**Product brief: 5-inch FPV racing quadcopter**

**Who and why**
- Race tracks that rent craft by the session. Pilots fly through video goggles, many are beginners, and crashes are daily.
- We supply it assembled, without the battery. Sales: 2,000 a year.
- Middle price; parts that break often must be cheap.

**Flight**
- Four rotors with 127 mm propellers.
- 13 N of thrust per rotor at full throttle, in bursts of a few seconds, from a 14.8 V battery.
- Payload 0.32 kg: a 190 g battery and a 130 g action camera.
- Pilot's camera adjustable from level to at least 65° upward.
- Live 5.8 GHz video over a 300 m course.
- Rotors stop within a second of losing the control radio.

**Size and mass**
- Fits a locker bay of 330 × 330 × 80 mm with propellers on, at any blade position.
- At most 400 g without battery.

**Must fit what tracks already stock**
- Propellers for M5 shafts.
- Motors with four M3 holes on circles of 16 to 19 mm.
- Circuit boards with M3 holes on a 30.5 mm square.
- Batteries with XT60 plugs (60 A continuous, 180 A peak).
- Battery straps 16 mm wide and 2 mm thick.
- Antennas with SMA connectors.

**Use and repair**
- Outdoors on dry days, 0 to 35 °C, with grass and dust.
- Propellers change with one spanner.
- A broken arm is replaced at the trackside with hand tools, without soldering.

# The design

**What the thrust asks for**

Four rotors at 13 N give 52 N. I budget 347 g for the craft. With 320 g of payload it weighs 6.5 N, so thrust is eight times weight. The hard cases are full thrust at the end of an arm, and a crash.

Power is less comfortable. A 127 mm disc needs at least 13^1.5/√(2 × 1.2 × 0.0127) = 269 W for 13 N. I choose a direct-drive outrunner with a stator 22 mm across and 7 mm tall, wound for 2300 rpm/V: 34,000 rpm free at 14.8 V, and about 26,000 under load. Its constant is 60/(2π × 2300) = 4.15 mN m/A, so 35 A gives 0.145 N m, or 395 W at 26,000 rpm. The propeller must turn 68% of that into ideal thrust power, which is good for so small a blade. It needs a thrust stand. A gearbox would add parts to break and gain nothing at this speed.

**A frame that breaks in pieces**

A one-piece base with four arms has the fewest joints, but one bad landing scraps all of it and the craft must be stripped to replace it. I use four identical arms on a thin bottom plate, two of them turned over. Each arm is held by one screw of the board stack, 21.6 mm from the centre, and one at 43 mm.

The motors stand on a 170 mm square. At 150 mm the 127 mm discs would still clear each other, but the front ones would cut the nose of the top plate. At 164 mm they would clear it by 3.3 mm at rest, too little once the arms bend. At 170 mm that nose is 70.4 mm from the motor axis, which leaves 6.9 mm at rest.

For the plates I weigh carbon laminate against phenolic laminate. Carbon is about seven times as stiff and takes more in a crash. Phenolic is cheap, insulates under the boards and doesn't block radio. For arms that are consumables I take phenolic and pay for it in thickness. At 15 × 4.5 mm, I = 114 mm⁴. With E = 7.5 GPa, 13 N on the 77 mm beyond the outer screw lifts the motor 13 × 77³/(3 × 7500 × 114) = 2.3 mm. A 3 mm arm would lift 7.8 mm. Stress at the press-nut hole is 1001 N mm/36.5 mm³ = 27 MPa. Doubled at the hole's edge, that is still about half the 100 MPa or so that phenolic bears in bending.

The 2 mm bottom plate bends too. The outer arm screw pulls on it with 13 × 98.6/21.4 = 60 N, and the bending grows toward the body, to 60 × 21.4 = 1284 N mm at the stack screw. Alone, the 18 mm of plate beside a rear one would see 1284/(18 × 2²/6) = 107 MPa, which can break it. The plate must be thicker, unless the butting arm roots are shown to take a share, and it still needs a load test. Its give may double the motor's lift to some 4.6 mm.

All plates are routed from sheet. At 2,000 craft a year that needs no tooling, and it asks that inside corners be rounded or relieved for the cutter. Eight turned aluminium standoffs, 31 mm long, carry the top plate. The stack screws end 3 mm below it, so a 2 mm strap passes between.

**Motor and propeller**

The motor base and bell are 7075, turned and then milled, because bearing seats and air gap depend on concentric diameters. A mild steel ring, with a 1.3 mm wall, carries the magnets' return flux. The windings stay open to cooling air; the two 4 × 9 × 4 mm bearings are shielded against dust.

The shaft is 420 stainless, hardened and ground. Its 3.994 mm journal slides through both bearings, so the rotor comes out by hand. An O-ring under the lower bearing, squeezed from 1 to 0.8 mm, preloads both. Thrust pulls the shaft upward through that same O-ring, so the rotor may rise slightly at full throttle. The upper seat is 5.535 mm in the bell's 5.5 mm bore. Whether that keeps the bell from slipping when the propeller nut is turned, without overstressing the bore, has to be worked out.

Propellers are injection moulded in polycarbonate, with one mould for each hand. Diagonal rotors turn the same way, so the torques cancel. With the diameter fixed, three blades give more blade area than two. I estimate 40 MPa in the root blend at 26,000 rpm, against a yield near 60. Fatigue sets a lower limit, so the root needs repeated full-throttle runs behind a guard, and a thicker blend if it cracks.

**Electronics, camera and antenna**

Four separate speed controllers on the arms would cool well, but a broken arm would take one with it. A single four-motor board sits lowest in the stack, near the leads. Above it come the flight controller, between flat silicone washers against rotor vibration, and a 200 mW video transmitter. All use the 30.5 mm pattern. Motor leads run on top of the arms under cloth tape. The XT60 is tied down between the tail standoffs, and short thick leads run to the lowest board.

A fixed camera wedge is simpler, but tracks need one angle for beginners and another for racers. The camera pivots between two side plates on M2 screws. A second pair runs in curved slots 9.2 mm from the pivot, and tightening all four clamps it. The case and lid are moulded ABS, since bosses, lugs and 1.3 mm walls come out of one shot.

An upright antenna on the top plate would end about 92 mm above the floor, too tall for the locker. Leaned back to 30° above level, its cap tops out at 28.9 + 55.3 sin 30° + 12.7 cos 30° = 67.5 mm. A printed nylon mount grips the tail standoffs and holds that angle. A silicone cap shields the antenna's discs.

**Putting it together and taking it apart**

Each motor is built and screwed to its arm; the arms then go on the bottom plate. The speed controller follows, and its leads are soldered while it is open from above. Then come the other boards, harnesses, camera, standoffs, antenna mount, top plate, antenna and propellers.

To change an arm, cut its tape, undo four motor screws and the arm screw, and wind one stack screw out downward while holding its nuts, spacers and washers; the silicone washers are loose and can drop out. The motor stays on its leads and the arm slides out. Slots in the arm accept motor patterns from 16 to 19 mm.

**Where it stands against the brief**

- Locker: met. 170 + 127 = 297 mm square, 67.5 mm tall.
- Mass: 347 g budgeted. Heavier rotors could make it about 360 g, still under 400 g; to be weighed.
- 13 N per rotor: not shown. The bottom plate must be settled first; then to be tested, for the motor power, the O-ring, the propeller root and that plate.
- Payload: thrust is ample. The action camera has no mount of its own; whether it and the battery sit firmly under the straps is to be tested.
- Camera: met, level to 75°. Below about 42° the lens stands up to 2.2 mm ahead of the nose, exposed in a crash; the bottom plate's nose must come forward by more than that.
- Video over 300 m, and rotor stop within a second: to be tested.
- Stocked parts: the M5, M3 and SMA sizes are met. Grommets would need 4 mm holes in the flight controller; flat silicone washers, squeezed from 1 to 0.8 mm, let M3 holes fit, and their damping has to be tested. The strap on the top plate is met, and so is a 2 mm strap through the bottom plate. With 2 mm nylon washers under the speed controller, only 1.5 mm would be free between the arms and its socket; 3 mm washers leave 2.5 mm. The spacers above are 4 mm long to make up for that, so the stack screws stand 2.1 mm out of their top nuts and still end 3 mm below the top plate. Four motors at 35 A draw 140 A, inside the XT60's peak; at 20 A each they draw 80 A, above its continuous 60 A, so that too is for bursts only. Held longer, it can overheat the plug and burn someone, so a shunt on the speed controller measures the current, and after three seconds above 60 A the flight controller throttles back to 60 A. That limit is to be tested before anyone flies.
- Outdoor use: dust and a 35 °C day to be tested. The speed controller and its capacitors are the hot spots. Daily crashes are open too: drop tests must show that an arm breaks before the bottom plate.
- Propeller change: one 8 mm spanner and a hand on the bell are enough, provided the bell's press fit holds.
- Arm change: met without soldering, though the stack screw is slow, and spare arms with their press nut fitted come in two hands. A new motor does need soldering.
- Price: not costed. Arms and propellers, which must be cheap, come first.

Another weak spot still open is flexibility. With 44 g of motor and propeller at its end, an arm rings near 55 Hz, or lower with the plate's give, so the flight controller needs careful tuning. At full thrust the motors lean inward. With blade stretch, I estimate that on a 164 mm square this would take 2.3 mm and leave only about 1 mm between the front blades and the top plate. A hard turn can close 1 mm, and a struck blade throws splinters, so the arms are 4 mm longer than that square needs. Longer arms bend more: the loss grows to about 2.3 × (77/73)³ = 2.7 mm, which leaves 6.9 − 2.7 = 4.2 mm. In a turn of 1000° a second, a rotor of about 6 kg mm² twists its arm's end with 0.29 N m and leans by about 290 × 77/(7500 × 114) = 0.026 rad. At the blades, 34 mm above the arm, that is 0.9 mm, or 1.8 mm with the plate's give, so about 2.4 mm is left. I'll measure that gap on a tethered craft before anyone flies it; if it is smaller, the arms must be thicker.

design.py (build123d, millimetres) builds the pieces and their assembly, and ends with product, the parts list, where each made piece names the folder of its shop programs. Its other words: bodies: what moves as one, the first standing still; joins: how the copies of a body hold; joints: a tree, each at 0 in the pose drawn; holds_by: the pair that keeps a setting, or hand, or load; flexible: thin and springy; stops: copies that meet at the end of a range; cables: drawn only; order: each copy with the way it comes from, and how far; show: about six seconds of the product at work; in_place: wound, tied or threaded where it sits; yearly: how many are made in a year; spec: the ratings, loads, sizes and flows of such a product; drives: what moves each axis; tools: tool points with their payload; balances: it walks, flies, swims or balances. Part 1 of 2:

FILE: design.py
"""5-inch FPV quadcopter. The nose points to -y, and +x is the craft's left side."""

from math import cos, degrees, radians, sin, sqrt, tan

from build123d import *


MOTOR_SPACING = 170
ARM_LENGTH = MOTOR_SPACING / sqrt(2)
PLATE_T = 2
ARM_T = 4.5
ARM_W = 15
ARM_PAD_R = 15
ARM_BOLT_AT = 43
ARM_ROOT_PLAY = 0.1
ARM_CENTRE_HOLE = 7
STUB_W = 16.6
STUB_END = 47.5
BODY_HALF = 17.3
M3_HOLE = 3.2
PRESS_NUT_HOLE = 4.2
SLOT_W = 1.6
BUTTON_HEAD_H = 1.65
STANDOFF_L = 31
MOUNT_BORE, MOUNT_GRIP = 5, 0.06  # the antenna mount is reamed, and pressed on the tail pair
STANDOFF_D = MOUNT_BORE + MOUNT_GRIP
STANDOFF_WAIST_D = 4.4
STANDOFF_END = 7
STANDOFF_CONE = 1
STANDOFF_THREAD = 5.5
STANDOFF_DRILLED = 7.5
STANDOFF_PAIRS = [(13.5, -68.5), (12.25, -31.5), (15, 31.5), (13.5, 61.5)]
(NOSE_X, NOSE_Y), (TAIL_X, TAIL_Y) = STANDOFF_PAIRS[0], STANDOFF_PAIRS[3]
EYE_R = 3.3
FORK_EYE_R = 3  # the top plate is drawn in where the front blades pass
BOTTOM_Z = BUTTON_HEAD_H
DECK_Z = BOTTOM_Z + PLATE_T
ARM_TOP_Z = DECK_Z + ARM_T
TOP_Z = DECK_Z + STANDOFF_L
STRAP_SLOT_W = 2.2  # for straps up to 2 thick
BOTTOM_STRAP_SLOT = (17, 0, 18.4)  # x, y, length; for a 16 mm strap
STRAP_RELIEF = 0.2  # the arms stand back from that slot
TIE_SLOT = (8.5, 51.8, 4.4)
BOTTOM_WINDOWS = [(-43, 16, 13), (24.5, 14, 11)]  # y, width, length
TOP_WINDOWS = [(-15.7, 16.5, 10), (-0.6, 16.5, 10)]
TOP_STRAP_SLOT = (16, 6.2, 42)
TOP_CROSS_SLOT = (-36.3, 16.5)  # y, length
TOP_TIE_SLOTS = [(3.6, 10.2, 5.5), (3.6, 18.2, 5.5)]
TOP_SMALL_HOLES = [(11.7, -16), (11.7, 5.3)]
TOP_SMALL_D = 2
FORK_HALF = 9.5
FORK_Y = -45.5
SMA_HOLE = 6.5
TAPE_FROM, TAPE_W, TAPE_T = 57.5, 30, 0.3

# ---- Camera, of the 28 mm class with an M12 x 0.5 lens; its own z runs from the pivot to the lens
CAM_W = 28
CAM_PIVOT_Y, CAM_PIVOT_Z = -50.5, 20
CAM_TILT = 50
CAM_TILT_MAX = 75
CAM_PLATE_T = 1.5
CAM_PLATE_X = (CAM_W + CAM_PLATE_T) / 2
CAM_PLATE_FRONT = -65.4
CAM_TABS_TOP = [(-59, 6), (-42.3, 6)]  # y, length
CAM_TAB_BOTTOM = (-59, 6)
TAB_PLAY = 0.1
DOG_BONE_R = 0.45  # in the corners of the tabs' slots
CAM_PLATE_NIP = 0.04  # the plates are taller than the standoffs, so the frame screws clamp them
M2_HOLE = 2.1
LOCK_R, LOCK_SLOT_W = 9.2, 2.3
LOCK_ANGLE = 24
CAM_SPARE_SLOTS = [(4.7, 85, 165), (LOCK_R, 183, 75)]  # radius, start, sweep
CAM_SPARE_HOLE = (3.2, 2.6, 1.6)  # behind and above the pivot, diameter
CAM_SLIT = (9, 6, 1.3)  # above the pivot, length, width
CASE_W = 26
CASE_WALL = 1.3
CASE_CORNER = 3.2
CASE_BACK = -5
CASE_NECK_R = 7.3
CASE_FRONT = 14
CASE_THROAT = 10.3
CASE_CONE = [(17.6, 0.5), (13, 5.5), (CASE_NECK_R + 0.1, 12)]  # radius, z
CASE_SCREWS = 9.5
CASE_LUG_W = 6
INSERT_D, INSERT_L = 3, 4  # brass, M2
CASE_LUG_IN = CAM_W / 2 - INSERT_L
MICROPHONE_AT, MICROPHONE_D = (-6.8, -7.5), 1.3
CAM_SCREW_L, CAM_WASHER_T = 6, 0.3
CASE_SCREW_L, CASE_PILOT_DEPTH = 8, 4.9
SENSOR_W, SENSOR_T, SENSOR_Z = 22.6, 1, -3.6
CAM_SOCKET_AT = (2.5, 9)
LENS_THREAD = 12
LENS_D, LENS_FRONT, LENS_HEAD = 14.2, 22.5, 4.5
LENS_REAR = 4.5  # 5.6 of back focus
LOCK_RING_D, LOCK_RING_H = 15.4, 2.7
LOCK_RING_GRIPS, GRIP_NOTCHES, NOTCH_ANGLE = 3, 6, 13
DRAFT = 1

# ---- Motor 2207, 2300 rpm/V, 12 slots and 14 poles; its z is measured from the top of the arm
MOTOR_D = 27.6
MOTOR_HOLES = [(8, 45), (9.5, 135), (8, 225), (9.5, 315)]  # radius, angle: the 16 x 19 cross
MOTOR_SLOT_AT, MOTOR_SLOT_TRAVEL = 8.75, 1.5
BASE_FOOT_R = 11.8
BASE_FLOOR = 3.5
BASE_RIM = (4.3, 5.4)
BASE_POCKET_R = 12.2
BASE_LEG_W = 8
BASE_WINDOW_R = 3.5
TUBE_D = 10.8
TUBE_BORE = 8
TUBE_COLLAR_D = 12
BEARING_BORE, BEARING_D, BEARING_W = 4, 9, 4  # 684 ZZ
BEARING_SEAT = BEARING_D - 0.01  # N7
BEARING_Z = (1, 9.6)
SEAT_RELIEF = (0.5, 0.1)  # width, depth: the upper bearing sits flat on its shoulder
TUBE_TOP = BEARING_Z[1] + BEARING_W
STATOR_D, STATOR_H, STATOR_Z = 22, 7, 6.1
STATOR_TEETH = 12
STATOR_YOKE_R, TOOTH_W, SHOE_R, SHOE_ANGLE = 6.5, 1.7, 10.2, 23
COIL_OVERHANG = 1.5
AIR_GAP = 0.2
MAGNETS, MAGNET_ANGLE = 14, 21.5
RING_BORE = 25  # the ring's wall carries the magnets' return flux
RING_Z, RING_TOP, RING_LEAD_IN = 5.7, 14.3, 0.25
GLUE_GAP = 0.02
RING_PRESS, SHAFT_PRESS, PLUG_GRIP = 0.04, 0.035, 0.04
BELL_RIM_TOP = 15
BELL_INNER_R = 11.4
COMB_H, POCKET_ANGLE = 1, MAGNET_ANGLE + 0.4  # teeth on the bell's spigot space the magnets
BELL_MOUTH = STATOR_Z + STATOR_H - COMB_H
BELL_CEILING = (10.4, 16.5)  # radius, z
BELL_SHOULDER = (11.3, 18)
BELL_CROWN = (9.9, 19.2)
BELL_GROOVE = (5.7, 8.6, 17.8)  # radii, floor
BELL_SEAT_R, BELL_SEAT_Z = 5.3, 20.2
BELL_BORE = 5.5
BELL_WINDOWS, BELL_WINDOW_W, BELL_WINDOW_R, BELL_WINDOW_CORNER = 6, 5, 9.5, 1.3
BELL_SLOT_R, BELL_SLOT_W, BELL_SLOT_ANGLE = 7.2, 1.8, 18
SERRATIONS, SERRATION_W, SERRATION_DEPTH, SERRATION_FROM = 12, 0.8, 0.25, 3.6
SHAFT_D = 5  # M5 x 0.8
SHAFT_TOP = 34.9
SHAFT_THREAD_FROM = 24.5
SHAFT_COLLAR_D = 7
SHAFT_STEP_D = 5.4
SHAFT_JOURNAL_D = BEARING_BORE - 0.006  # g5: it slides through both bearings, and the preload holds the upper one against its shoulder
SHAFT_BORE = 2.05
SHAFT_TAP, SHAFT_TAP_DEPTH = 2.5, 5
SHIM_D, SHIM_T = 6, 0.5
PRELOAD_CORD, PRELOAD_ROOM = 1, 0.8  # an O-ring 4 x 1 under the lower inner ring preloads both bearings
CHAMFER = 0.3

# ---- Propeller 5 x 4.5 x 3
HUB_D, HUB_H, HUB_BORE = 13, 8, 5.03
HUB_LEAD_IN = 0.25
HUB_CORE_D, HUB_GATE_T = 4.5, 1.5  # as moulded: the cored hole, and the web under it that feeds all three blades alike
HUB_PARTING = 1.2
HUB_DRAFT = 0.7
ROOT_BLEND = 2  # between each blade's back and the hub
BLADE_GAP_AT = 65  # the angle at which the hub's wall lies free between two roots
BLADES = 3
BLADE_EDGE = 0.6  # blunter than a knife edge so that it fills
BLADE_CAMBER = 0.045
# radius; leading and trailing edge across the blade; their heights; thickness
BLADE_ROWS = [
    (3.5, 5.1, -5.1, 5.5, 2.4, 4.2),
    (8, 6.8, -4.8, 7.2, 2.3, 4.4),
    (13, 7.7, -4.2, 8.6, 2.7, 3.9),
    (20, 8.9, -4.5, 10, 3.5, 2.7),
    (28, 9.8, -5.2, 11.4, 4.5, 1.8),
    (36, 9.8, -4.6, 11.9, 5.7, 1.45),
    (44, 9, -3.4, 11.5, 6.5, 1.35),
    (52, 7.6, -2.4, 10.8, 7.2, 1.3),
    (58.5, 5.2, -1.8, 10.2, 8, 1.2),
    (61.5, 2.4, -1.8, 10.7, 9.5, 1.2),
    (63.5, -0.3, -1.7, 11.9, 11.5, 1.15),
]
PROP_NUT_H = 6.5
# side (x), end (y), hand (1 turns anticlockwise seen from above), angle of the first blade
ROTORS = {
    "front left": (1, -1, 1, -21),
    "rear left": (1, 1, -1, 33),
    "rear right": (-1, 1, 1, 25),
    "front right": (-1, -1, -1, -28),
}

# ---- Stack on the 30.5 mm standard pattern
STACK_PITCH = 30.5
STACK_AT = STACK_PITCH / sqrt(2)
BOARD_W, BOARD_CORNER = 36, 2.5
ESC_T, BOARD_T = 1.6, 1.2  # the speed controller, and the two boards above it
STACK_SCREW_L = 30
NUT_AF, NUT_H = 5.5, 2.4
STACK_WASHER_D, STACK_WASHER_T = 6, 3  # a 2 mm strap passes under the speed controller's socket
# The flight controller lies between flat silicone washers, squeezed to their fitted height
DAMPER_D, DAMPER_BORE = 6, 3.05
DAMPER_T, DAMPER_FITTED = 1, 0.8
SPACER_AF, SPACER_H = 5, 4
ESC_Z = ARM_TOP_Z + NUT_H + STACK_WASHER_T
ESC_TOP = ESC_Z + ESC_T
FC_Z = ESC_TOP + SPACER_H + DAMPER_FITTED
FC_TOP = FC_Z + BOARD_T
VTX_Z = FC_TOP + DAMPER_FITTED + SPACER_H
VTX_TOP = VTX_Z + BOARD_T
PHASE_PADS_X, PHASE_PAD_Y, PHASE_HOLE = (2, 6, 10), 16.2, 1.4
BATTERY_PAD_X, BATTERY_PAD_Y, BATTERY_HOLE = 5, 22, 3.3
BATTERY_TAB = (12, 8.7, 25.7)  # half widths at its root and its end, y of its end
SHUNT_AT, SHUNT_SIZE = (-5, 11.5), (6.4, 3.2, 0.8)
SOCKET_DEPTH, SOCKET_H, PLUG_NOSE, PLUG_HEAD = 4.25, 2.9, 3, 2  # JST SH, 1 mm pitch
EDGE = BOARD_W / 2 - 0.7
# board's z, ways, middle of the mouth, the way it faces, 1 on top or -1 underneath
SOCKETS = {
    "esc to fc": (ESC_Z, 8, (EDGE, -1.7), 0, -1),
    "fc to esc": (FC_Z, 8, (EDGE, -5.5), 0, -1),
    "fc to vtx": (FC_Z, 4, (7.6, -EDGE), -90, 1),
    "fc to camera": (FC_Z, 3, (0, -EDGE), -90, 1),
    "fc to receiver": (FC_Z, 4, (-7.6, -EDGE), -90, 1),
    "fc left": (FC_Z, 6, (EDGE, 7), 0, 1),
    "fc right": (FC_Z, 6, (-EDGE, 3), 180, 1),
    "vtx to fc": (VTX_Z, 4, (7, -EDGE), -90, 1),
}
USB_AT = (-BOARD_W / 2, -6.9)
RF_AT, RF_W, RF_CAN_W, RF_H = (-7.5, 0), 20, 18.5, 3
DISPLAY_AT, DISPLAY_SIZE = (13.4, 6.3), (7, 8, 2.8)
DISPLAY_LEGS, DISPLAY_PITCH = 5, 1.27
MMCX_X, MMCX_W, MMCX_L = -7.5, 3.8, 6
RECEIVER_Y, RECEIVER_SIZE = -35.5, (11, 16, 3)  # its aerial end stands free over the front window

# ---- Battery plug (XT60) and leads
XT60_W, XT60_H, XT60_L, XT60_PITCH = 15.8, 8.1, 16, 7.2
XT60_Y = 53.5
XT60_SHEATH = 7
XT60_GRIP = (10, 5.5, 0.4)  # the ribbed recess in each broad face: width, length, depth
XT60_RIBS = 4
TIE_W, TIE_T = 2.5, 1
MOTOR_WIRE, BATTERY_WIRE, SIGNAL_WIRE, COAX = 2.2, 4.1, 0.8, 1.8
WIRE_PITCH = MOTOR_WIRE + 0.1
SLEEVE_FROM, SLEEVE_L = ARM_LENGTH - 19.6, 5.5

# ---- Antenna; its own z runs along the stem from the outer face of the mount's tab
ANTENNA_RISE = 30
ANTENNA_Y, ANTENNA_Z = 71.3, TOP_Z - 5.75
MOUNT_H = 6.5
MOUNT_SLEEVE_D = 9
MOUNT_BRIDGE = (63.3, 67.3)
MOUNT_TAB = (12, 6.3, 3)  # half width, half height, thickness
MOUNT_RELIEF_D = 10.4
SMA_THREAD, SMA_PITCH, SMA_AF = 6.35, 0.706, 8  # SMA, 1/4-36 UNS
SMA_STUD, SMA_NUT_H = 8, 2
SMA_WASHER_D, SMA_WASHER_T, SMA_WASHER_TEETH = 10, 0.5, 10
SMA_PLUG = (4, 12)
SMA_TAIL = -24.5
STEM_D, STEM_SLEEVE_D, STEM_SLEEVE_END = 4.2, 6.4, 26
SMALL_DISC = (11.6, 38.5)  # diameter, z
LARGE_DISC_D, LARGE_DISCS, DISC_T = 22.4, (50, 53.3), 1
SOLDER_PIP_R = 1.1
CAP_WALL = 1.3
CAP_FROM, CAP_NECK_R, CAP_OPENING_R = 34.7, 6, 8.6

LOW = (Align.CENTER, Align.CENTER, Align.MIN)
HIGH = (Align.CENTER, Align.CENTER, Align.MAX)


def rounded(corners):
    """A face from corners (x, y) or (x, y, radius), each rounded by its own radius."""
    points = [Vector(c[0], c[1]) for c in corners]
    ends, edges = [], []
    for k, (corner, p) in enumerate(zip(corners, points)):
        back, on = (points[k - 1] - p).normalized(), (points[(k + 1) % len(points)] - p).normalized()
        r, half = corner[2] if len(corner) > 2 else 0, radians(back.get_angle(on)) / 2
        ends.append((p + back * (r / tan(half)), p + (back + on).normalized() * (r / sin(half) - r), p + on * (r / tan(half))) if r else (p, p, p))
    for (a, middle, b), following in zip(ends, ends[1:] + ends[:1]):
        if (a - b).length > 1e-6:
            edges.append(Edge.make_three_point_arc(a, middle, b))
        if (b - following[0]).length > 1e-6:
            edges.append(Edge.make_line(b, following[0]))
    face = Face(Wire(edges))
    return face if face.normal_at().Z > 0 else -face


def both_sides(half):
    """The corners of one side, followed by their mirror images."""
    return half + [(-c[0], *c[1:]) for c in reversed(half) if c[0]]


def pairs(points):
    return [(side * x, y) for x, y in points for side in (1, -1)]


def polar(r, angle):
    return r * cos(radians(angle)), r * sin(radians(angle))


def on_arm(along, across, side=1, end=1):
    """x and y of a point of an arm; across counts toward the craft's middle line."""
    return side * (along - across) / sqrt(2), end * (along + across) / sqrt(2)


def turned(corners):
    """A half section (radius, z), ready to be revolved about z."""
    return Plane.XZ * rounded(corners)


def tab_slot(length):
    """The slot for a camera plate's tab, with a dog-bone in each corner."""
    width, length, inset = CAM_PLATE_T + TAB_PLAY, length + TAB_PLAY, 0.68 * DOG_BONE_R
    with BuildSketch() as slot:
        Rectangle(width, length)
        with GridLocations(width - 2 * inset, length - 2 * inset, 2, 2):
            Circle(DOG_BONE_R)
    return slot.sketch


STANDOFFS = pairs(STANDOFF_PAIRS)
COLUMNS = [on_arm(STACK_AT, 0, side, end) for side, end, *_ in ROTORS.values()]
ARM_BOLTS = [on_arm(ARM_BOLT_AT, 0, side, end) for side, end, *_ in ROTORS.values()]
LOCK_Y, LOCK_Z = polar(LOCK_R, LOCK_ANGLE)[1], -polar(LOCK_R, LOCK_ANGLE)[0]


# ======== Frame


def make_bottom_plate():
    edge = STUB_W / 2
    crotch = BODY_HALF + edge * sqrt(2)
    half = [
        (8.5, NOSE_Y + 2, 2), (NOSE_X - 2.5, NOSE_Y - EYE_R, 3), (BODY_HALF, NOSE_Y - EYE_R, EYE_R),
        (BODY_HALF, -crotch, 3.5), (*on_arm(STUB_END, edge, 1, -1), 2), (*on_arm(STUB_END, -edge, 1, -1), 4),
        (edge * sqrt(2), 0, 20.5),
        (*on_arm(STUB_END, -edge), 4), (*on_arm(STUB_END, edge), 2), (BODY_HALF, crotch, 3.5),
        (BODY_HALF, TAIL_Y + EYE_R, EYE_R),
    ]
    with BuildPart() as plate:
        with BuildSketch():
            add(rounded(both_sides(half)))
            for y, width, length in BOTTOM_WINDOWS:
                with Locations((0, y)):
                    RectangleRounded(width, length, 4, mode=Mode.SUBTRACT)
            for (x, y, length), width in ((BOTTOM_STRAP_SLOT, STRAP_SLOT_W), (TIE_SLOT, SLOT_W)):
                with Locations(pairs([(x, y)])):
                    SlotOverall(length, width, rotation=90, mode=Mode.SUBTRACT)
            with Locations(pairs([(CAM_PLATE_X, CAM_TAB_BOTTOM[0])])):
                add(tab_slot(CAM_TAB_BOTTOM[1]), mode=Mode.SUBTRACT)
        extrude(amount=PLATE_T)
        with Locations(STANDOFFS + COLUMNS + ARM_BOLTS):
            Hole(M3_HOLE / 2)
    return plate.part


def make_arm():
    """Lies along x from the middle of the frame; the four roots butt against each other."""
    edge, m, r = ARM_W / 2, ARM_LENGTH, ARM_PAD_R
    corners = [
        (ARM_ROOT_PLAY, 0, 3), (edge + ARM_ROOT_PLAY, -edge, 1),
        (m - 16.5, -edge, 14), (m - r * tan(radians(18)), -r, r), (m + r, -r, r),
        (m + r, 1.2, 8), (m + 14.4, 5, 6), (m + 18, 11.7, 2.2),
        (m + 7, r, 30), (m - 6, r, 22), (m - 19.5, edge, 24),
        (edge + ARM_ROOT_PLAY, edge, 1),
    ]
    with BuildPart() as arm:
        with BuildSketch():
            add(rounded(corners))
            with Locations(polar(BOTTOM_STRAP_SLOT[0], -45)):
                SlotOverall(BOTTOM_STRAP_SLOT[2] + 2 * STRAP_RELIEF, STRAP_SLOT_W + 2 * STRAP_RELIEF, rotation=45, mode=Mode.SUBTRACT)
            with Locations((m, 0)):
                with PolarLocations(MOTOR_SLOT_AT, len(MOTOR_HOLES), MOTOR_HOLES[0][1]):
                    SlotCenterToCenter(MOTOR_SLOT_TRAVEL, M3_HOLE, mode=Mode.SUBTRACT)  # 16 to 19 mm motor patterns
                Circle(ARM_CENTRE_HOLE / 2, mode=Mode.SUBTRACT)
        extrude(amount=ARM_T)
        with Locations((STACK_AT, 0)):
            Hole(M3_HOLE / 2)
        with Locations((ARM_BOLT_AT, 0)):
            Hole(PRESS_NUT_HOLE / 2)
    return arm.part


def make_top_plate():
    nose, prong = NOSE_Y - FORK_EYE_R, NOSE_X + FORK_EYE_R
    half = [
        (FORK_HALF, FORK_Y, 3), (FORK_HALF, nose, FORK_EYE_R), (prong, nose, FORK_EYE_R), (prong, NOSE_Y + 1.5, 12), (BODY_HALF, NOSE_Y + 6, 12),
        (BODY_HALF, -26, 40), (18.5, -19, 2), (20.5, -17, 1.5), (20.5, 28.5, 1.5), (18.8, 30.5, 2), (18.4, 33.5, 3),
        (16.4, 37.5, 12), (16.8, TAIL_Y + 3.3, 3.3), (11.3, 66.3, 4), (8, 72.7, 2.5), (4, 72.7, 1.2), (3.7, 66.4, 3.6),
    ]
    diamond = [(0, 21.5, 0.9), (5, 36.5, 1.5), (0, 44, 1)]
    leaf = [(11.3, 31.5, 0.9), (9.8, 43.5, 8), (0.4, 58, 0.9), (1.5, 48.5, 4)]
    with BuildPart() as plate:
        with BuildSketch():
            add(rounded(both_sides(half)))
            for vent in (both_sides(diamond), leaf, [(-x, y, r) for x, y, r in leaf]):
                add(rounded(vent), mode=Mode.SUBTRACT)
            for y, width, length in TOP_WINDOWS:
                with Locations((0, y)):
                    RectangleRounded(width, length, 2.5, mode=Mode.SUBTRACT)
            with Locations(pairs([TOP_STRAP_SLOT[:2]])):
                SlotOverall(TOP_STRAP_SLOT[2], STRAP_SLOT_W, rotation=90, mode=Mode.SUBTRACT)
            with Locations((0, TOP_CROSS_SLOT[0])):
                SlotOverall(TOP_CROSS_SLOT[1], SLOT_W, mode=Mode.SUBTRACT)
            for x, y, length in TOP_TIE_SLOTS:
                with Locations(pairs([(x, y)])):
                    SlotOverall(length, TOP_SMALL_D, rotation=90, mode=Mode.SUBTRACT)
            for y, length in CAM_TABS_TOP:
                with Locations(pairs([(CAM_PLATE_X, y)])):
                    add(tab_slot(length), mode=Mode.SUBTRACT)
        extrude(amount=PLATE_T)
        with Locations(STANDOFFS):
            Hole(M3_HOLE / 2)
        with Locations(pairs(TOP_SMALL_HOLES)):
            Hole(TOP_SMALL_D / 2)
        with Locations((0, TAIL_Y)):
            Hole(SMA_HOLE / 2)
    return plate.part


def make_camera_plate():
    """Lies flat about the camera's pivot, x toward the tail and y up."""
    low, high, front = DECK_Z - CAM_PIVOT_Z, TOP_Z + CAM_PLATE_NIP - CAM_PIVOT_Z, CAM_PLATE_FRONT - CAM_PIVOT_Y
    tab, overrun = PLATE_T - 0.1, degrees((LOCK_SLOT_W - M2_HOLE) / 2 / LOCK_R)
    lock_slot = LOCK_R, LOCK_ANGLE - CAM_TILT_MAX + overrun, CAM_TILT_MAX - 2 * overrun, LOCK_SLOT_W
    tabs = [(CAM_TAB_BOTTOM, low, -1), *((t, high, 1) for t in CAM_TABS_TOP)]
    with BuildPart() as plate:
        with BuildSketch():
            add(rounded([(front, low, 0.5), (10, low, 15), (14, 4, 30), (16.3, high, 1), (front, high, 0.5)]))
            for (y, length), root, way in tabs:
                with Locations((y - CAM_PIVOT_Y, root)):
                    RectangleRounded(length, 2 * tab, 0.4)
                    with Locations((-length / 2 - 0.65, 0), (length / 2 + 0.65, 0)):
                        Circle(0.65, mode=Mode.SUBTRACT)  # reliefs at the tab's root
            with Locations((front, CAM_SLIT[0])):
                SlotOverall(2 * CAM_SLIT[1], CAM_SLIT[2], mode=Mode.SUBTRACT)
            for r, start, sweep, width in [lock_slot, *((*s, SLOT_W) for s in CAM_SPARE_SLOTS)]:
                SlotArc(Edge.make_circle(r, start_angle=start, end_angle=start + sweep), width, mode=Mode.SUBTRACT)
        extrude(amount=CAM_PLATE_T)
        Hole(M2_HOLE / 2)
        with Locations(CAM_SPARE_HOLE[:2]):
            Hole(CAM_SPARE_HOLE[2] / 2)
    return plate.part


def make_standoff():
    r, waist, c = STANDOFF_D / 2, STANDOFF_WAIST_D / 2, 0.2
    half = [(0, STANDOFF_DRILLED + 0.75), (1.25, STANDOFF_DRILLED), (1.25, STANDOFF_THREAD), (1.5, STANDOFF_THREAD), (1.5, 0),
            (r - c, 0), (r, c), (r, STANDOFF_END), (waist, STANDOFF_END + STANDOFF_CONE)]
    with BuildPart() as standoff:
        revolve(turned(half + [(x, STANDOFF_L - z) for x, z in reversed(half)]), Axis.Z)
    return standoff.part


def make_arm_tape():
    """Cloth tape round an arm and its three leads; x runs along the arm."""
    def wrap(t):
        edge, top = ARM_W / 2 + t, ARM_T + MOTOR_WIRE + 0.1 + t
        return Plane.YZ * rounded(both_sides([(edge, -t, t), (edge, ARM_T + t, t), (WIRE_PITCH + 0.5 + t, top, 1 + t)]))
    with BuildPart() as tape:
        extrude(wrap(TAPE_T), TAPE_W, dir=(1, 0, 0))
        extrude(wrap(0), TAPE_W, dir=(1, 0, 0), mode=Mode.SUBTRACT)
    return tape.part


# ======== Motor


def base_window():
    """The opening between two legs, about +x."""
    apex = BASE_LEG_W / sqrt(2)
    return rounded([(apex, 0, BASE_WINDOW_R), (apex + 14, -14), (apex + 14, 14)])


def make_motor_base():
    r, seat, bore = MOTOR_D / 2, BEARING_SEAT / 2, TUBE_BORE / 2
    relief_r, relief_z = seat + SEAT_RELIEF[1], BEARING_Z[1] + SEAT_RELIEF[0]
    with BuildPart() as base:
        revolve(turned([
            (seat + CHAMFER, 0), (BASE_FOOT_R, 0), (r, BASE_RIM[0]), (r, BASE_RIM[1]), (BASE_POCKET_R, BASE_RIM[1]),
            (BASE_POCKET_R, BASE_FLOOR), (TUBE_COLLAR_D / 2, BASE_FLOOR), (TUBE_COLLAR_D / 2, STATOR_Z), (TUBE_D / 2, STATOR_Z),
            (TUBE_D / 2, TUBE_TOP - CHAMFER), (TUBE_D / 2 - CHAMFER, TUBE_TOP), (seat + CHAMFER, TUBE_TOP), (seat, TUBE_TOP - CHAMFER),
            (seat, relief_z), (relief_r, relief_z), (relief_r, BEARING_Z[1]), (bore, BEARING_Z[1]),
            (bore, BEARING_Z[0] + BEARING_W), (seat, BEARING_Z[0] + BEARING_W), (seat, CHAMFER),
        ]), Axis.Z)
        with BuildSketch():
            with PolarLocations(0, len(MOTOR_HOLES)):
                add(base_window())
        extrude(amount=BASE_RIM[0], mode=Mode.SUBTRACT)
        with Locations([polar(*h) for h in MOTOR_HOLES]):
            Cylinder(1.5, BASE_FLOOR, align=LOW, mode=Mode.SUBTRACT)
    return base.part


def make_stator_core():
    with BuildPart() as core:
        with BuildSketch():
            Circle(STATOR_D / 2)
            Circle(SHOE_R, mode=Mode.SUBTRACT)
            with PolarLocations(SHOE_R, STATOR_TEETH, 180 / STATOR_TEETH):
                Rectangle(2.4, SHOE_R * radians(360 / STATOR_TEETH - SHOE_ANGLE), mode=Mode.SUBTRACT)
            Circle(STATOR_YOKE_R)
            with PolarLocations((STATOR_YOKE_R + SHOE_R) / 2, STATOR_TEETH):
                Rectangle(SHOE_R - STATOR_YOKE_R + 0.6, TOOTH_W)
            Circle(TUBE_D / 2 + GLUE_GAP, mode=Mode.SUBTRACT)
        extrude(amount=STATOR_H)
    return core.part


def make_winding():
    """Twelve coils, and the ring of wires that links them underneath."""
    inner, outer = STATOR_YOKE_R + 0.1, SHOE_R - 0.3
    with BuildPart() as coil:
        for r, width, over in ((inner, 3.2, COIL_OVERHANG - 0.3), (outer, 4.5, COIL_OVERHANG)):
            with BuildSketch(Plane.YZ.offset(r)):
                with Locations((0, STATOR_H / 2)):
                    RectangleRounded(width, STATOR_H + 2 * over, 1.4)
        loft()
        Box(STATOR_D, TOOTH_W, STATOR_H, align=LOW, mode=Mode.SUBTRACT)
    with BuildPart() as winding:
        with PolarLocations(0, STATOR_TEETH):
            add(coil.part)
        revolve(turned([(inner - 0.3, -0.9), (inner + 0.5, -0.9), (inner + 0.5, -0.2), (inner - 0.3, -0.2)]), Axis.Z)
    return winding.part


def make_bearing_outer():
    r = BEARING_D / 2
    with BuildPart() as ring:
        revolve(turned([(3.8, 0), (r - 0.1, 0), (r, 0.1), (r, BEARING_W - 0.1), (r - 0.1, BEARING_W), (3.8, BEARING_W),
                        (3.8, BEARING_W - 0.3), (2.85, BEARING_W - 0.3), (2.85, 0.3), (3.8, 0.3)]), Axis.Z)
    return ring.part


def make_bearing_inner():
    with BuildPart() as ring:
        Cylinder(2.8, BEARING_W, align=LOW)
        Hole(BEARING_BORE / 2)
    return ring.part


def make_bell():
    r, spigot, bore = MOTOR_D / 2, (RING_BORE + RING_PRESS) / 2, BELL_BORE / 2
    low = BELL_MOUTH
    (crown_r, crown_z), (groove_in, groove_out, groove_z) = BELL_CROWN, BELL_GROOVE
    with BuildPart() as bell:
        revolve(turned([
            (BELL_INNER_R, low), (spigot - 0.2, low), (spigot, low + 0.2), (spigot, RING_TOP), (r, RING_TOP), (r, BELL_RIM_TOP),
            BELL_SHOULDER, (crown_r, BELL_SHOULDER[1]), (crown_r, crown_z - CHAMFER), (crown_r - CHAMFER, crown_z), (groove_out, crown_z),
            (groove_out, groove_z), (groove_in, groove_z), (groove_in, BELL_SEAT_Z - groove_in + BELL_SEAT_R), (BELL_SEAT_R, BELL_SEAT_Z),
            (bore, BELL_SEAT_Z), (bore, BELL_CEILING[1] + CHAMFER), (bore + CHAMFER, BELL_CEILING[1]), BELL_CEILING, (BELL_INNER_R, RING_TOP),
        ]), Axis.Z)
        with BuildSketch(Plane.XY.offset(BELL_RIM_TOP)):
            with PolarLocations(BELL_WINDOW_R + 4, BELL_WINDOWS):
                RectangleRounded(8, BELL_WINDOW_W, BELL_WINDOW_CORNER)
        extrude(amount=crown_z - BELL_RIM_TOP, mode=Mode.SUBTRACT)
        with BuildSketch(Plane.XY.offset(BELL_RIM_TOP)):
            with PolarLocations(0, BELL_WINDOWS, 180 / BELL_WINDOWS - BELL_SLOT_ANGLE / 2):
                SlotArc(Edge.make_circle(BELL_SLOT_R, end_angle=BELL_SLOT_ANGLE, start_angle=0), BELL_SLOT_W)
        extrude(amount=crown_z - BELL_RIM_TOP, mode=Mode.SUBTRACT)
        with BuildSketch(Plane.XY.offset(BELL_SEAT_Z)):
            with PolarLocations(SERRATION_FROM + 1.5, SERRATIONS):
                SlotCenterToCenter(3, SERRATION_W)
        extrude(amount=-SERRATION_DEPTH, mode=Mode.SUBTRACT)
        with BuildSketch(Plane.XY.offset(low)):
            with PolarLocations(0, MAGNETS):
                add(rounded([polar(radius, way * POCKET_ANGLE / 2) for radius, way in ((STATOR_D / 2, -1), (r, -1), (r, 1), (STATOR_D / 2, 1))]))
        extrude(amount=COMB_H, mode=Mode.SUBTRACT)
    return bell.part


def make_rotor_ring():
    with BuildPart() as ring:
        Cylinder(MOTOR_D / 2, RING_TOP - RING_Z, align=LOW)
        Hole(RING_BORE / 2)
        chamfer(ring.edges().filter_by(GeomType.CIRCLE).sort_by(SortBy.RADIUS)[:2], RING_LEAD_IN)
    return ring.part


def make_magnet():
    inner, outer = STATOR_D / 2 + AIR_GAP, RING_BORE / 2 - GLUE_GAP
    with BuildPart() as magnet:
        revolve(turned([(inner, 0), (outer, 0), (outer, STATOR_H), (inner, STATOR_H)]), Axis.Z, MAGNET_ANGLE)
    return magnet.part


SHAFT_FOOT = BEARING_Z[0] - PRELOAD_ROOM
SHAFT_OUTSIDE = [  # radius and z, from the foot to the tip
    (SHAFT_JOURNAL_D / 2 - 0.2, SHAFT_FOOT), (SHAFT_JOURNAL_D / 2, SHAFT_FOOT + 0.2), (SHAFT_JOURNAL_D / 2, TUBE_TOP),
    (SHAFT_STEP_D / 2, TUBE_TOP), (SHAFT_STEP_D / 2, TUBE_TOP + 0.7), (SHAFT_COLLAR_D / 2, TUBE_TOP + 1.5), (SHAFT_COLLAR_D / 2, BELL_CEILING[1]),
    ((BELL_BORE + SHAFT_PRESS) / 2, BELL_CEILING[1]), ((BELL_BORE + SHAFT_PRESS) / 2, BELL_SEAT_Z - 0.6), (SHAFT_D / 2, BELL_SEAT_Z - 0.1),
    (SHAFT_D / 2, SHAFT_TOP - 0.5), (SHAFT_D / 2 - 0.5, SHAFT_TOP),
]


def make_shaft():
    tapped = SHAFT_FOOT + SHAFT_TAP_DEPTH
    with BuildPart() as shaft:
        revolve(turned(SHAFT_OUTSIDE + [(SHAFT_BORE / 2, SHAFT_TOP), (SHAFT_BORE / 2, tapped), (SHAFT_TAP / 2, tapped), (SHAFT_TAP / 2, SHAFT_FOOT)]), Axis.Z)
    return shaft.part


def make_preload_ring():
    with BuildPart() as ring:
        Torus((BEARING_BORE + PRELOAD_CORD) / 2, PRELOAD_CORD / 2)
    return ring.part


def make_lead_sleeve():
    """Heat-shrink round a motor's three leads; x runs along the arm."""
    with BuildPart() as sleeve:
        with BuildSketch(Plane.YZ):
            with Locations((0, MOTOR_WIRE / 2 + 0.35)):
                SlotCenterToCenter(2 * WIRE_PITCH, MOTOR_WIRE + 0.7)
                SlotCenterToCenter(2 * WIRE_PITCH, MOTOR_WIRE + 0.1, mode=Mode.SUBTRACT)
        extrude(amount=SLEEVE_L)
    return sleeve.part


# ======== Propeller


def camber_point(row, s, hand, lift=0):
    """The point of a blade section's middle line at s (0 the leading, 1 the trailing edge), raised by lift."""
    r, lead, trail, lead_z, trail_z, _ = row
    rise = 4 * BLADE_CAMBER * (lead - trail) * s * (1 - s)
    return Vector(r, hand * (lead + (trail - lead) * s), lead_z + (trail_z - lead_z) * s + rise + lift)


def blade_section(row, hand):
    fullness = {0: 0, 0.12: 0.7, 0.32: 1, 0.56: 0.92, 0.8: 0.6, 1: 0}
    top, under = ([camber_point(row, s, hand, way * (BLADE_EDGE + (row[5] - BLADE_EDGE) * f) / 2) for s, f in fullness.items()] for way in (1, -1))
    back, face = (Edge.make_spline(points, parameters=list(fullness)) for points in (top, under))
    return Face(Wire([back, Edge.make_line(top[-1], under[-1]), face, Edge.make_line(under[0], top[0])]))


def propeller(hand, bored=True):
    """Without bored, the propeller as it leaves the mould."""
    r, lean = HUB_D / 2, tan(radians(HUB_DRAFT))
    tall, wide = HUB_H + 2 * ROOT_BLEND, r + 2 * ROOT_BLEND
    with BuildPart() as blade:
        loft([blade_section(row, hand) for row in BLADE_ROWS])
    with BuildPart() as prop:
        hub = turned([(0, 0), (r - HUB_PARTING * lean, 0, 0.5), (r, HUB_PARTING), (r - (tall - HUB_PARTING) * lean, tall), (0, tall)])
        revolve(Rot(0, 0, hand * BLADE_GAP_AT) * hub, Axis.Z)
        with PolarLocations(0, BLADES):
            add(blade.part)
        fillet(prop.edges(Select.NEW).sort_by(Axis.Z)[-BLADES:], ROOT_BLEND)
        revolve(turned([(0, HUB_H), (r, HUB_H, ROOT_BLEND), (wide, HUB_H + ROOT_BLEND), (wide, tall), (0, tall)]), Axis.Z, mode=Mode.SUBTRACT)  # the nut's seat
        if bored:
            bore = HUB_BORE / 2
            revolve(turned([(0, 0), (bore + HUB_LEAD_IN, 0), (bore, HUB_LEAD_IN), (bore, HUB_H), (0, HUB_H)]), Axis.Z, mode=Mode.SUBTRACT)
        else:
            with Locations((0, 0, HUB_GATE_T)):
                Cone(HUB_CORE_D / 2 - HUB_H * lean, HUB_CORE_D / 2, HUB_H - HUB_GATE_T, align=LOW, mode=Mode.SUBTRACT)
    return prop.part


def make_propeller_ccw():
    return propeller(1)


def make_propeller_cw():
    return propeller(-1)


def make_prop_nut():
    """DIN 6926 M5 flanged lock nut."""
    with BuildPart() as nut:
        with BuildSketch():
            RegularPolygon(4, 6, major_radius=False)
        extrude(amount=4.9)
        revolve(turned([(0, 0), (4.7, 0), (4.7, 4.4), (4, 4.9), (0, 4.9)]), Axis.Z, mode=Mode.INTERSECT)
        revolve(turned([(0, 0), (5.9, 0), (5.9, 0.9, 0.4), (3.9, 1.9), (3.9, PROP_NUT_H, 0.9), (3, PROP_NUT_H), (3, PROP_NUT_H - 0.4), (0, PROP_NUT_H - 0.4)]), Axis.Z)
        Hole(SHAFT_D / 2)
    return nut.part


# ======== Camera


def camera_shell(wall, neck=CASE_NECK_R):
    """The case's outside (wall 0) or the room in it: a drafted square that runs into a cone and a neck."""
    cone = [(r - 0.75 * wall, z - 0.67 * wall) for r, z in CASE_CONE]
    with BuildPart() as shell:
        with BuildSketch(Plane.XY.offset(CASE_BACK)):
            RectangleRounded(CASE_W - 2 * wall, CASE_W - 2 * wall, CASE_CORNER - wall)
        extrude(amount=CASE_FRONT - CASE_BACK, taper=DRAFT)
        throat = (neck + 0.06, CASE_THROAT) if wall else (*cone[2], 2)
        revolve(turned([(0, CASE_BACK), (cone[0][0], CASE_BACK), cone[0], cone[1], throat, (neck, CASE_FRONT), (0, CASE_FRONT)]), Axis.Z, mode=Mode.INTERSECT)
    return shell.part


def make_camera_case(threaded=True):
    """Without threaded, the case as it leaves the mould."""
    outside, ledge = camera_shell(0), SENSOR_Z + SENSOR_T
    with BuildPart() as room:
        add(camera_shell(CASE_WALL, neck=(LENS_THREAD - 1) / 2))
        with Locations([(x, y, ledge) for x, y in pairs([(CASE_SCREWS + 0.4, CASE_SCREWS + 0.4), (CASE_SCREWS + 0.4, -CASE_SCREWS - 0.4)])]):
            Cone(2.3, 2.45, 8, align=LOW, mode=Mode.SUBTRACT)  # bosses for the sensor board
        with BuildSketch(Plane.XY.offset(ledge)):
            with Locations(pairs([(CASE_LUG_IN + 2, 0)])):
                Rectangle(4, CASE_LUG_W - 0.6)
        extrude(amount=10, taper=-DRAFT, mode=Mode.SUBTRACT)
    with BuildPart() as case:
        add(outside)
        lean = 8 * tan(radians(DRAFT))
        with BuildSketch(Plane.YZ):
            add(rounded(both_sides([(CASE_LUG_W / 2, CASE_BACK), (CASE_LUG_W / 2 - lean, CASE_LUG_W / 2, 2.4)])))
        extrude(amount=CAM_W / 2, both=True)
        with BuildSketch(Plane.XY.offset(CASE_BACK)):
            Rectangle(CAM_W, CAM_W)
        extrude(amount=CASE_FRONT - CASE_BACK, taper=0.6 * DRAFT, mode=Mode.INTERSECT)
        add(room.part, mode=Mode.SUBTRACT)
        with Locations([(x, y, ledge) for x, y in pairs([(CASE_SCREWS, CASE_SCREWS), (CASE_SCREWS, -CASE_SCREWS)])]):
            Cone(0.68, 0.6, CASE_PILOT_DEPTH, align=LOW, mode=Mode.SUBTRACT)
        with Locations((*MICROPHONE_AT, CASE_CONE[1][1])):
            Cone(MICROPHONE_D / 2 + 0.05, MICROPHONE_D / 2 - 0.05, 5, align=LOW, mode=Mode.SUBTRACT)
        if threaded:
            Cylinder(INSERT_D / 2, CAM_W, rotation=(0, 90, 0), mode=Mode.SUBTRACT)
            Cylinder(LENS_THREAD / 2, CASE_FRONT, align=LOW, mode=Mode.SUBTRACT)
    return case.part

def make_camera_back(threaded=True):
    """The lid, with posts that press the sensor board and a lug for each lock screw."""
    outer = CASE_BACK - CASE_WALL
    screws = pairs([(CASE_SCREWS, CASE_SCREWS), (CASE_SCREWS, -CASE_SCREWS)])
    lug, lean = CASE_LUG_W / 2, 6 * tan(radians(DRAFT))
    with BuildPart() as lugs:
        with BuildSketch(Plane.YZ):
            add(rounded([(LOCK_Y - lug, CASE_BACK), (LOCK_Y - lug + lean, LOCK_Z - lug, 2.7), (LOCK_Y + lug - lean, LOCK_Z - lug, 2.7), (LOCK_Y + lug, CASE_BACK)]))
        extrude(amount=CAM_W / 2, both=True)
        with BuildSketch(Plane.XY.offset(CASE_BACK)):
            with Locations(pairs([(CASE_LUG_IN + INSERT_L / 2, LOCK_Y)])):
                Rectangle(INSERT_L, 2 * CASE_LUG_W)
        extrude(amount=LOCK_Z - CASE_BACK - CASE_LUG_W, taper=0.6 * DRAFT, mode=Mode.INTERSECT)
    with BuildPart() as back:
        with BuildSketch(Plane.XY.offset(outer)):
            RectangleRounded(CASE_W, CASE_W, CASE_CORNER)
            with Locations(CAM_SOCKET_AT):
                Rectangle(5.6, SOCKET_H + 0.6, mode=Mode.SUBTRACT)
        extrude(amount=CASE_WALL)
        with Locations([(x, y, CASE_BACK) for x, y in screws]):
            Cylinder(1.8, SENSOR_Z - CASE_BACK, align=LOW)
        add(lugs.part)
        with Locations(screws):
            Hole(0.9)
        if threaded:
            with Locations((0, LOCK_Y, LOCK_Z)):
                Cylinder(INSERT_D / 2, CAM_W, rotation=(0, 90, 0), mode=Mode.SUBTRACT)
    return back.part


def make_insert():
    with BuildPart() as insert:
        Cylinder(INSERT_D / 2, INSERT_L, align=HIGH)
        Hole(1)
    return insert.part


def make_sensor_board():
    with BuildPart() as board:
        with BuildSketch():
            RectangleRounded(SENSOR_W, SENSOR_W, 1.8)
        extrude(amount=SENSOR_T)
        Box(9, 9, SENSOR_T + 1.5, align=LOW)
        with GridLocations(2 * CASE_SCREWS, 2 * CASE_SCREWS, 2, 2):
            Hole(0.9)
    return board.part


def make_lens():
    r, head, thread = LENS_D / 2, LENS_FRONT - LENS_HEAD, LENS_THREAD / 2
    with BuildPart() as lens:
        revolve(turned([(3, LENS_REAR), (thread, LENS_REAR), (thread, head), (r, head), (r, LENS_FRONT, 0.4), (5.7, LENS_FRONT), (5.7, LENS_FRONT - 0.4),
                        (5.2, LENS_FRONT - 0.4), (5.2, LENS_FRONT - 0.65), (4.6, LENS_FRONT - 0.9), (4.6, LENS_FRONT - 2.5), (3, LENS_FRONT - 2.5)]), Axis.Z)
        with BuildSketch(Plane.XY.offset(LENS_FRONT)):
            Circle(6.4)
            Circle(6.1, mode=Mode.SUBTRACT)
        extrude(amount=-0.3, mode=Mode.SUBTRACT)  # the seam of the retaining ring
    return lens.part


def make_lens_glass():
    with BuildPart() as glass:
        with BuildSketch(Plane.XZ):
            with BuildLine():
                Polyline((0, LENS_FRONT - 0.2), (0, LENS_REAR + 0.3), (3, LENS_REAR + 0.3), (3, LENS_FRONT - 2.5), (4.6, LENS_FRONT - 2.5), (4.6, LENS_FRONT - 1.1))
                TangentArc((0, LENS_FRONT - 0.2), (4.6, LENS_FRONT - 1.1), tangent=(1, 0))
            make_face()
        revolve(axis=Axis.Z)
    return glass.part


def make_lock_ring():
    with BuildPart() as ring:
        Cylinder(LOCK_RING_D / 2, LOCK_RING_H, align=LOW)
        for k in range(GRIP_NOTCHES):
            with PolarLocations(LOCK_RING_D / 2, LOCK_RING_GRIPS, (k - (GRIP_NOTCHES - 1) / 2) * NOTCH_ANGLE):
                Box(1, 0.9, LOCK_RING_H, align=LOW, mode=Mode.SUBTRACT)
        Hole(LENS_THREAD / 2)
    return ring.part


# ======== Stack


def bare_board(thickness, holes, tab=()):
    half = BOARD_W / 2
    with BuildPart() as board:
        with BuildSketch():
            add(rounded(both_sides([(half, -half, BOARD_CORNER), (half, half, BOARD_CORNER), *tab])))
        extrude(amount=thickness)
        for places, d in holes:
            with Locations(places):
                Hole(d / 2)
    return board.part


def make_esc_board():
    phases = pairs([(x, end * PHASE_PAD_Y) for x in PHASE_PADS_X for end in (1, -1)])
    root, tip, end = BATTERY_TAB
    return bare_board(ESC_T, [(COLUMNS, M3_HOLE), (phases, PHASE_HOLE), (pairs([(BATTERY_PAD_X, BATTERY_PAD_Y)]), BATTERY_HOLE)],
                      tab=[(root, BOARD_W / 2, 1), (tip, end, 4)])


def make_fc_board():
    return bare_board(BOARD_T, [(COLUMNS, M3_HOLE)])


def make_vtx_board():
    return bare_board(BOARD_T, [(COLUMNS, M3_HOLE)])


def make_spacer():
    with BuildPart() as spacer:
        with BuildSketch():
            RegularPolygon(SPACER_AF / 2, 6, major_radius=False, rotation=30)
        extrude(amount=SPACER_H)
        Hole(1.5)
    return spacer.part


def make_shunt():
    """Carries the battery's whole current; a row of motor pads lies between it and the black lead's pad."""
    with BuildPart() as shunt:
        Box(*SHUNT_SIZE, align=LOW)
    return shunt.part


def make_socket(ways):
    """Its mouth is at x = 0 and faces +x."""
    with BuildPart() as socket:
        Box(SOCKET_DEPTH, ways + 2, SOCKET_H, align=(Align.MAX, Align.CENTER, Align.MIN))
        with Locations((0, 0, SOCKET_H / 2)):
            Box(2 * PLUG_NOSE, ways + 0.8, SOCKET_H - 1, mode=Mode.SUBTRACT)
    return socket.part


def make_plug(ways):
    with BuildPart() as plug:
        with Locations((0, 0, SOCKET_H / 2)):
            Box(PLUG_NOSE, ways + 0.8 + PLUG_GRIP, SOCKET_H - 1, align=(Align.MAX, Align.CENTER, Align.CENTER))
            Box(PLUG_HEAD, ways + 1.4, SOCKET_H - 0.2, align=(Align.MIN, Align.CENTER, Align.CENTER))
    return plug.part


def make_usb_socket():
    """Micro-B; its mouth is at x = 0 and faces +x."""
    with BuildPart() as usb:
        extrude(Plane.YZ * rounded(both_sides([(2.9, 0, 0.3), (3.75, 0.9, 0.3), (3.75, 2.45, 0.5)])), 5, dir=(-1, 0, 0))
        extrude(Plane.YZ * rounded(both_sides([(2.75, 0.3), (3.45, 1), (3.45, 2.15, 0.3)])), 3.6, dir=(-1, 0, 0), mode=Mode.SUBTRACT)
        with Locations((-2.5, 0, 1.5)):
            Box(3.6, 5, 0.6)
    return usb.part


def make_rf_module():
    with BuildPart() as module:
        Box(RF_W, RF_W + 1, 0.8, align=LOW)
        Box(RF_CAN_W, RF_CAN_W, RF_H, align=LOW)
        fillet(module.edges().group_by(Axis.Z)[-1], 0.3)
        with GridLocations(2, RF_W + 1, 9, 2):
            Hole(0.45)
    return module.part


def make_display():
    width, length, height = DISPLAY_SIZE
    with BuildPart() as display:
        Box(width, length, height, align=LOW)
        with Locations((0, 0, height)):
            with GridLocations(1, 2.4, 1, 3):
                Box(2.2, 0.5, 0.3, mode=Mode.SUBTRACT)
            with GridLocations(2.9, 2.4, 2, 2):
                Box(0.5, 1.8, 0.3, mode=Mode.SUBTRACT)
            with Locations((-2.4, 2.4)):
                Cylinder(0.3, 0.3, mode=Mode.SUBTRACT)  # decimal point
        with GridLocations(DISPLAY_PITCH, length, DISPLAY_LEGS, 2):
            Box(0.5, 0.6, height / 2, align=LOW)
    return display.part


def make_mmcx_socket():
    """Its mouth is at y = 0 and faces +y."""
    with BuildPart() as socket:
        Box(MMCX_W, MMCX_L, MMCX_W - 0.3, align=(Align.CENTER, Align.MAX, Align.MIN))
        with Locations((0, 0, MMCX_W / 2 - 0.15)):
            Cylinder(1.2, 5, rotation=(90, 0, 0), mode=Mode.SUBTRACT)
    return socket.part


def make_mmcx_plug():
    with BuildPart() as plug:
        revolve(turned([(0, -2.5), (1.2, -2.5), (1.2, 0), (1.6, 0), (1.6, 5), (1.2, 5), (1.2, 6), (0, 6)]), Axis.Z)
        add(hexagon(MMCX_W, 2, 3))
    return plug.part


def make_mmcx_sleeve():
    with BuildPart() as sleeve:
        revolve(turned([(1.2, 5), (1.6, 5), (1.6, 9), (1.3, 11), (COAX / 2 + 0.05, 11), (COAX / 2 + 0.05, 6), (1.2, 6)]), Axis.Z)
    return sleeve.part


def make_receiver():
    with BuildPart() as receiver:
        Box(*RECEIVER_SIZE, align=LOW)
        fillet(receiver.edges().filter_by(Axis.Y), 1)
    return receiver.part


# ======== Battery plug


def xt60_section(grow=0):
    w, h = XT60_W / 2 + grow, XT60_H / 2 + grow
    return Plane.XZ * rounded([(w, -h, 0.5), (w, h, 0.5), (2.6 - w, h, 0.5), (-w, 1.5, 0.5), (-w, -1.5, 0.5), (2.6 - w, -h, 0.5)])


def make_xt60():
    """The male housing, from y = 0 to its open mouth."""
    with BuildPart() as plug:
        extrude(xt60_section(), XT60_L, dir=(0, 1, 0))
        extrude(Pos(0, XT60_L) * xt60_section(-0.8), 8, dir=(0, -1, 0), mode=Mode.SUBTRACT)
        with Locations(pairs([(XT60_PITCH / 2, 4)])):
            Cylinder(2.1, 8, rotation=(90, 0, 0), mode=Mode.SUBTRACT)
        width, length, depth = XT60_GRIP
        for face in (1, -1):
            with BuildSketch(Plane.XY.offset(face * XT60_H / 2)):
                with Locations((0.5, 1 + length / 2)):
                    Rectangle(width, length)
                    with GridLocations(1, length / (XT60_RIBS + 1), 1, XT60_RIBS):
                        Rectangle(width - 1, 0.45, mode=Mode.SUBTRACT)
            extrude(amount=-face * depth, mode=Mode.SUBTRACT)
    return plug.part


def make_xt60_pin():
    with BuildPart() as pin:
        revolve(turned([(0, -1), (1.75, -1), (1.75, -4), (2.1, -4), (2.1, 8), (1.75, 8), (1.75, XT60_L - 1, 1), (0, XT60_L - 1)]), Axis.Z)
        with Locations((0, 0, XT60_L)):
            with PolarLocations(0, 2, angular_range=180):
                Box(4, 0.4, 6, align=HIGH, mode=Mode.SUBTRACT)  # slit, so that it springs in its socket
    return pin.part


def make_xt60_sheath():
    with BuildPart() as sheath:
        loft([xt60_section(), Pos(0, -XT60_SHEATH / 2) * xt60_section(), Pos(0, -XT60_SHEATH) * xt60_section(-1)], ruled=True)
        with Locations(pairs([(XT60_PITCH / 2, 0)])):
            Cylinder(2.1, 2 * XT60_SHEATH, rotation=(90, 0, 0), mode=Mode.SUBTRACT)
    return sheath.part


def make_cable_tie():
    """Round the plug and through the bottom plate; z = 0 is the top of that plate."""
    def loop(t):
        w = XT60_W / 2 + 0.05 + t
        return Plane.XZ.offset(TIE_W / 2) * rounded(both_sides([(w, -PLATE_T - t, 0.05 + t), (w, XT60_H + t, 0.5 + t)]))
    with BuildPart() as tie:
        extrude(loop(TIE_T), TIE_W, dir=(0, 1, 0))
        with Locations((-XT60_W / 2 - 2.4, 0, XT60_H - 1.4)):
            Box(3.8, 4.4, 4.4)
        extrude(loop(0), TIE_W, dir=(0, 1, 0), mode=Mode.SUBTRACT)
    return tie.part


# ======== Antenna

ANTENNA = Plane((0, ANTENNA_Y, ANTENNA_Z), x_dir=(1, 0, 0), z_dir=(0, *polar(1, ANTENNA_RISE)))


def make_antenna_mount():
    """Stands about the middle between the tail standoffs, with its top face at z = 0."""
    stem = Plane(ANTENNA.origin - Vector(0, TAIL_Y, TOP_Z), x_dir=ANTENNA.x_dir, z_dir=ANTENNA.z_dir)
    (front, rear), (wide, high, thick) = (y - TAIL_Y for y in MOUNT_BRIDGE), MOUNT_TAB
    with BuildPart() as mount:
        with BuildSketch():
            add(rounded(both_sides([(TAIL_X - 5, front, 2), (TAIL_X - 2, -2), (TAIL_X + 3.6, 2.6), (TAIL_X, rear, 6)])))
            with Locations(pairs([(TAIL_X, 0)])):
                Circle(MOUNT_SLEEVE_D / 2)
        extrude(amount=-MOUNT_H)
        with BuildSketch(stem):
            Ellipse(wide, high)
        extrude(amount=-thick)
        with Locations(stem):
            Cylinder(SMA_HOLE / 2, 4 * thick, mode=Mode.SUBTRACT)
            with Locations((0, 0, -thick)):
                Cylinder(MOUNT_RELIEF_D / 2, 12, align=HIGH, mode=Mode.SUBTRACT)
        with Locations(pairs([(TAIL_X, 0)])):
            Cylinder(MOUNT_BORE / 2, MOUNT_H, align=HIGH, mode=Mode.SUBTRACT)
    return mount.part


def hexagon(across, z, height, bore=0):
    """A hexagon with its corners chamfered at both ends."""
    r, c = across / 2, 0.09 * across
    with BuildPart() as body:
        with BuildSketch(Plane.XY.offset(z)):
            RegularPolygon(r, 6, major_radius=False)
        extrude(amount=height)
        revolve(turned([(bore / 2, z), (r - 0.01, z), (r + c, z + 0.6 * c), (r + c, z + height - 0.6 * c), (r - 0.01, z + height), (bore / 2, z + height)]), Axis.Z, mode=Mode.INTERSECT)
    return body.part


def make_sma_socket():
    flange = -MOUNT_TAB[2]
    with BuildPart() as socket:
        add(hexagon(SMA_AF, flange - 2, 2))
        revolve(turned([(0, -13), (1.5, -13), (1.5, -8), (2.7, -8), (2.7, flange - 1), (SMA_THREAD / 2, flange - 1), (SMA_THREAD / 2, SMA_STUD), (0, SMA_STUD)]), Axis.Z)
    return socket.part


def make_sma_sleeve():
    with BuildPart() as sleeve:
        revolve(turned([(COAX / 2 + 0.05, SMA_TAIL), (1.4, SMA_TAIL), (1.4, -15), (1.9, -13.5), (1.9, -8), (1.5, -8), (1.5, -13), (COAX / 2 + 0.05, -13)]), Axis.Z)
    return sleeve.part


def make_sma_washer():
    with BuildPart() as washer:
        with BuildSketch():
            Circle(SMA_WASHER_D / 2)
            Circle(SMA_HOLE / 2, mode=Mode.SUBTRACT)
            with PolarLocations(SMA_HOLE / 2, SMA_WASHER_TEETH):
                Rectangle(1.4, 0.8, mode=Mode.SUBTRACT)
        extrude(amount=SMA_WASHER_T)
    return washer.part


def make_sma_nut():
    return hexagon(SMA_AF, 0, SMA_NUT_H, SMA_THREAD)


def make_sma_plug():
    with BuildPart() as plug:
        add(hexagon(SMA_AF, SMA_PLUG[0], SMA_PLUG[1] - SMA_PLUG[0]))
        Cylinder(SMA_THREAD / 2, SMA_STUD, align=LOW, mode=Mode.SUBTRACT)
    return plug.part


def make_antenna():
    """Semi-rigid stem with its heat-shrink and the three discs of a Pagoda."""
    r, sleeve = STEM_D / 2, STEM_SLEEVE_D / 2
    with BuildPart() as antenna:
        revolve(turned([(0, SMA_PLUG[1]), (sleeve, SMA_PLUG[1]), (sleeve, STEM_SLEEVE_END - 2, 1), (sleeve - 0.5, STEM_SLEEVE_END - 1.3),
                        (sleeve - 0.5, STEM_SLEEVE_END, 0.3), (r, STEM_SLEEVE_END + 0.4), (r, LARGE_DISCS[1]), (0, LARGE_DISCS[1])]), Axis.Z)
        for d, z in (SMALL_DISC, *((LARGE_DISC_D, z) for z in LARGE_DISCS)):
            with Locations((0, 0, z)):
                Cylinder(d / 2, DISC_T, align=LOW)
        with Locations((0, 0, LARGE_DISCS[1] + DISC_T - 0.3)):
            Sphere(SOLDER_PIP_R, arc_size1=0, align=LOW)  # the core's solder joint
    return antenna.part


CAP_TOP = LARGE_DISCS[1] + DISC_T + 1
CAP_INSIDE = [  # radius, z, rounding; from the stem's end to the opening in the top
    (CAP_NECK_R - CAP_WALL + 0.3, CAP_FROM), (SMALL_DISC[0] / 2, SMALL_DISC[1] - 0.6, 2), (SMALL_DISC[0] / 2, SMALL_DISC[1] + DISC_T + 0.6, 2),
    (CAP_NECK_R - CAP_WALL - 0.5, LARGE_DISCS[0] - 2.6, 5), (LARGE_DISC_D / 2 - 0.8, LARGE_DISCS[0]), (LARGE_DISC_D / 2, LARGE_DISCS[0]),
    (LARGE_DISC_D / 2, CAP_TOP - 1), (CAP_OPENING_R, CAP_TOP - 1), (CAP_OPENING_R, CAP_TOP),
]
CAP_OUTSIDE = [
    (CAP_NECK_R + 0.2, CAP_FROM, 0.4), (SMALL_DISC[0] / 2 + CAP_WALL + 0.3, SMALL_DISC[1] + 0.5, 7), (CAP_NECK_R - 0.5, LARGE_DISCS[0] - 3.6, 4.5),
    (LARGE_DISC_D / 2 + CAP_WALL + 0.2, LARGE_DISCS[0] - 0.5, 1), (LARGE_DISC_D / 2 + CAP_WALL - 0.2, LARGE_DISCS[0] + 2.5, 8),
    (LARGE_DISC_D / 2 + CAP_WALL + 0.2, CAP_TOP, 0.9),
]


def make_antenna_cap():
    with BuildPart() as cap:
        revolve(turned(CAP_OUTSIDE + CAP_INSIDE[::-1]), Axis.Z)
    return cap.part


# ======== Standard fasteners


def shank(d, length):
    return [(0, -length), (0.38 * d, -length), (d / 2, 0.12 * d - length), (d / 2, 0)]
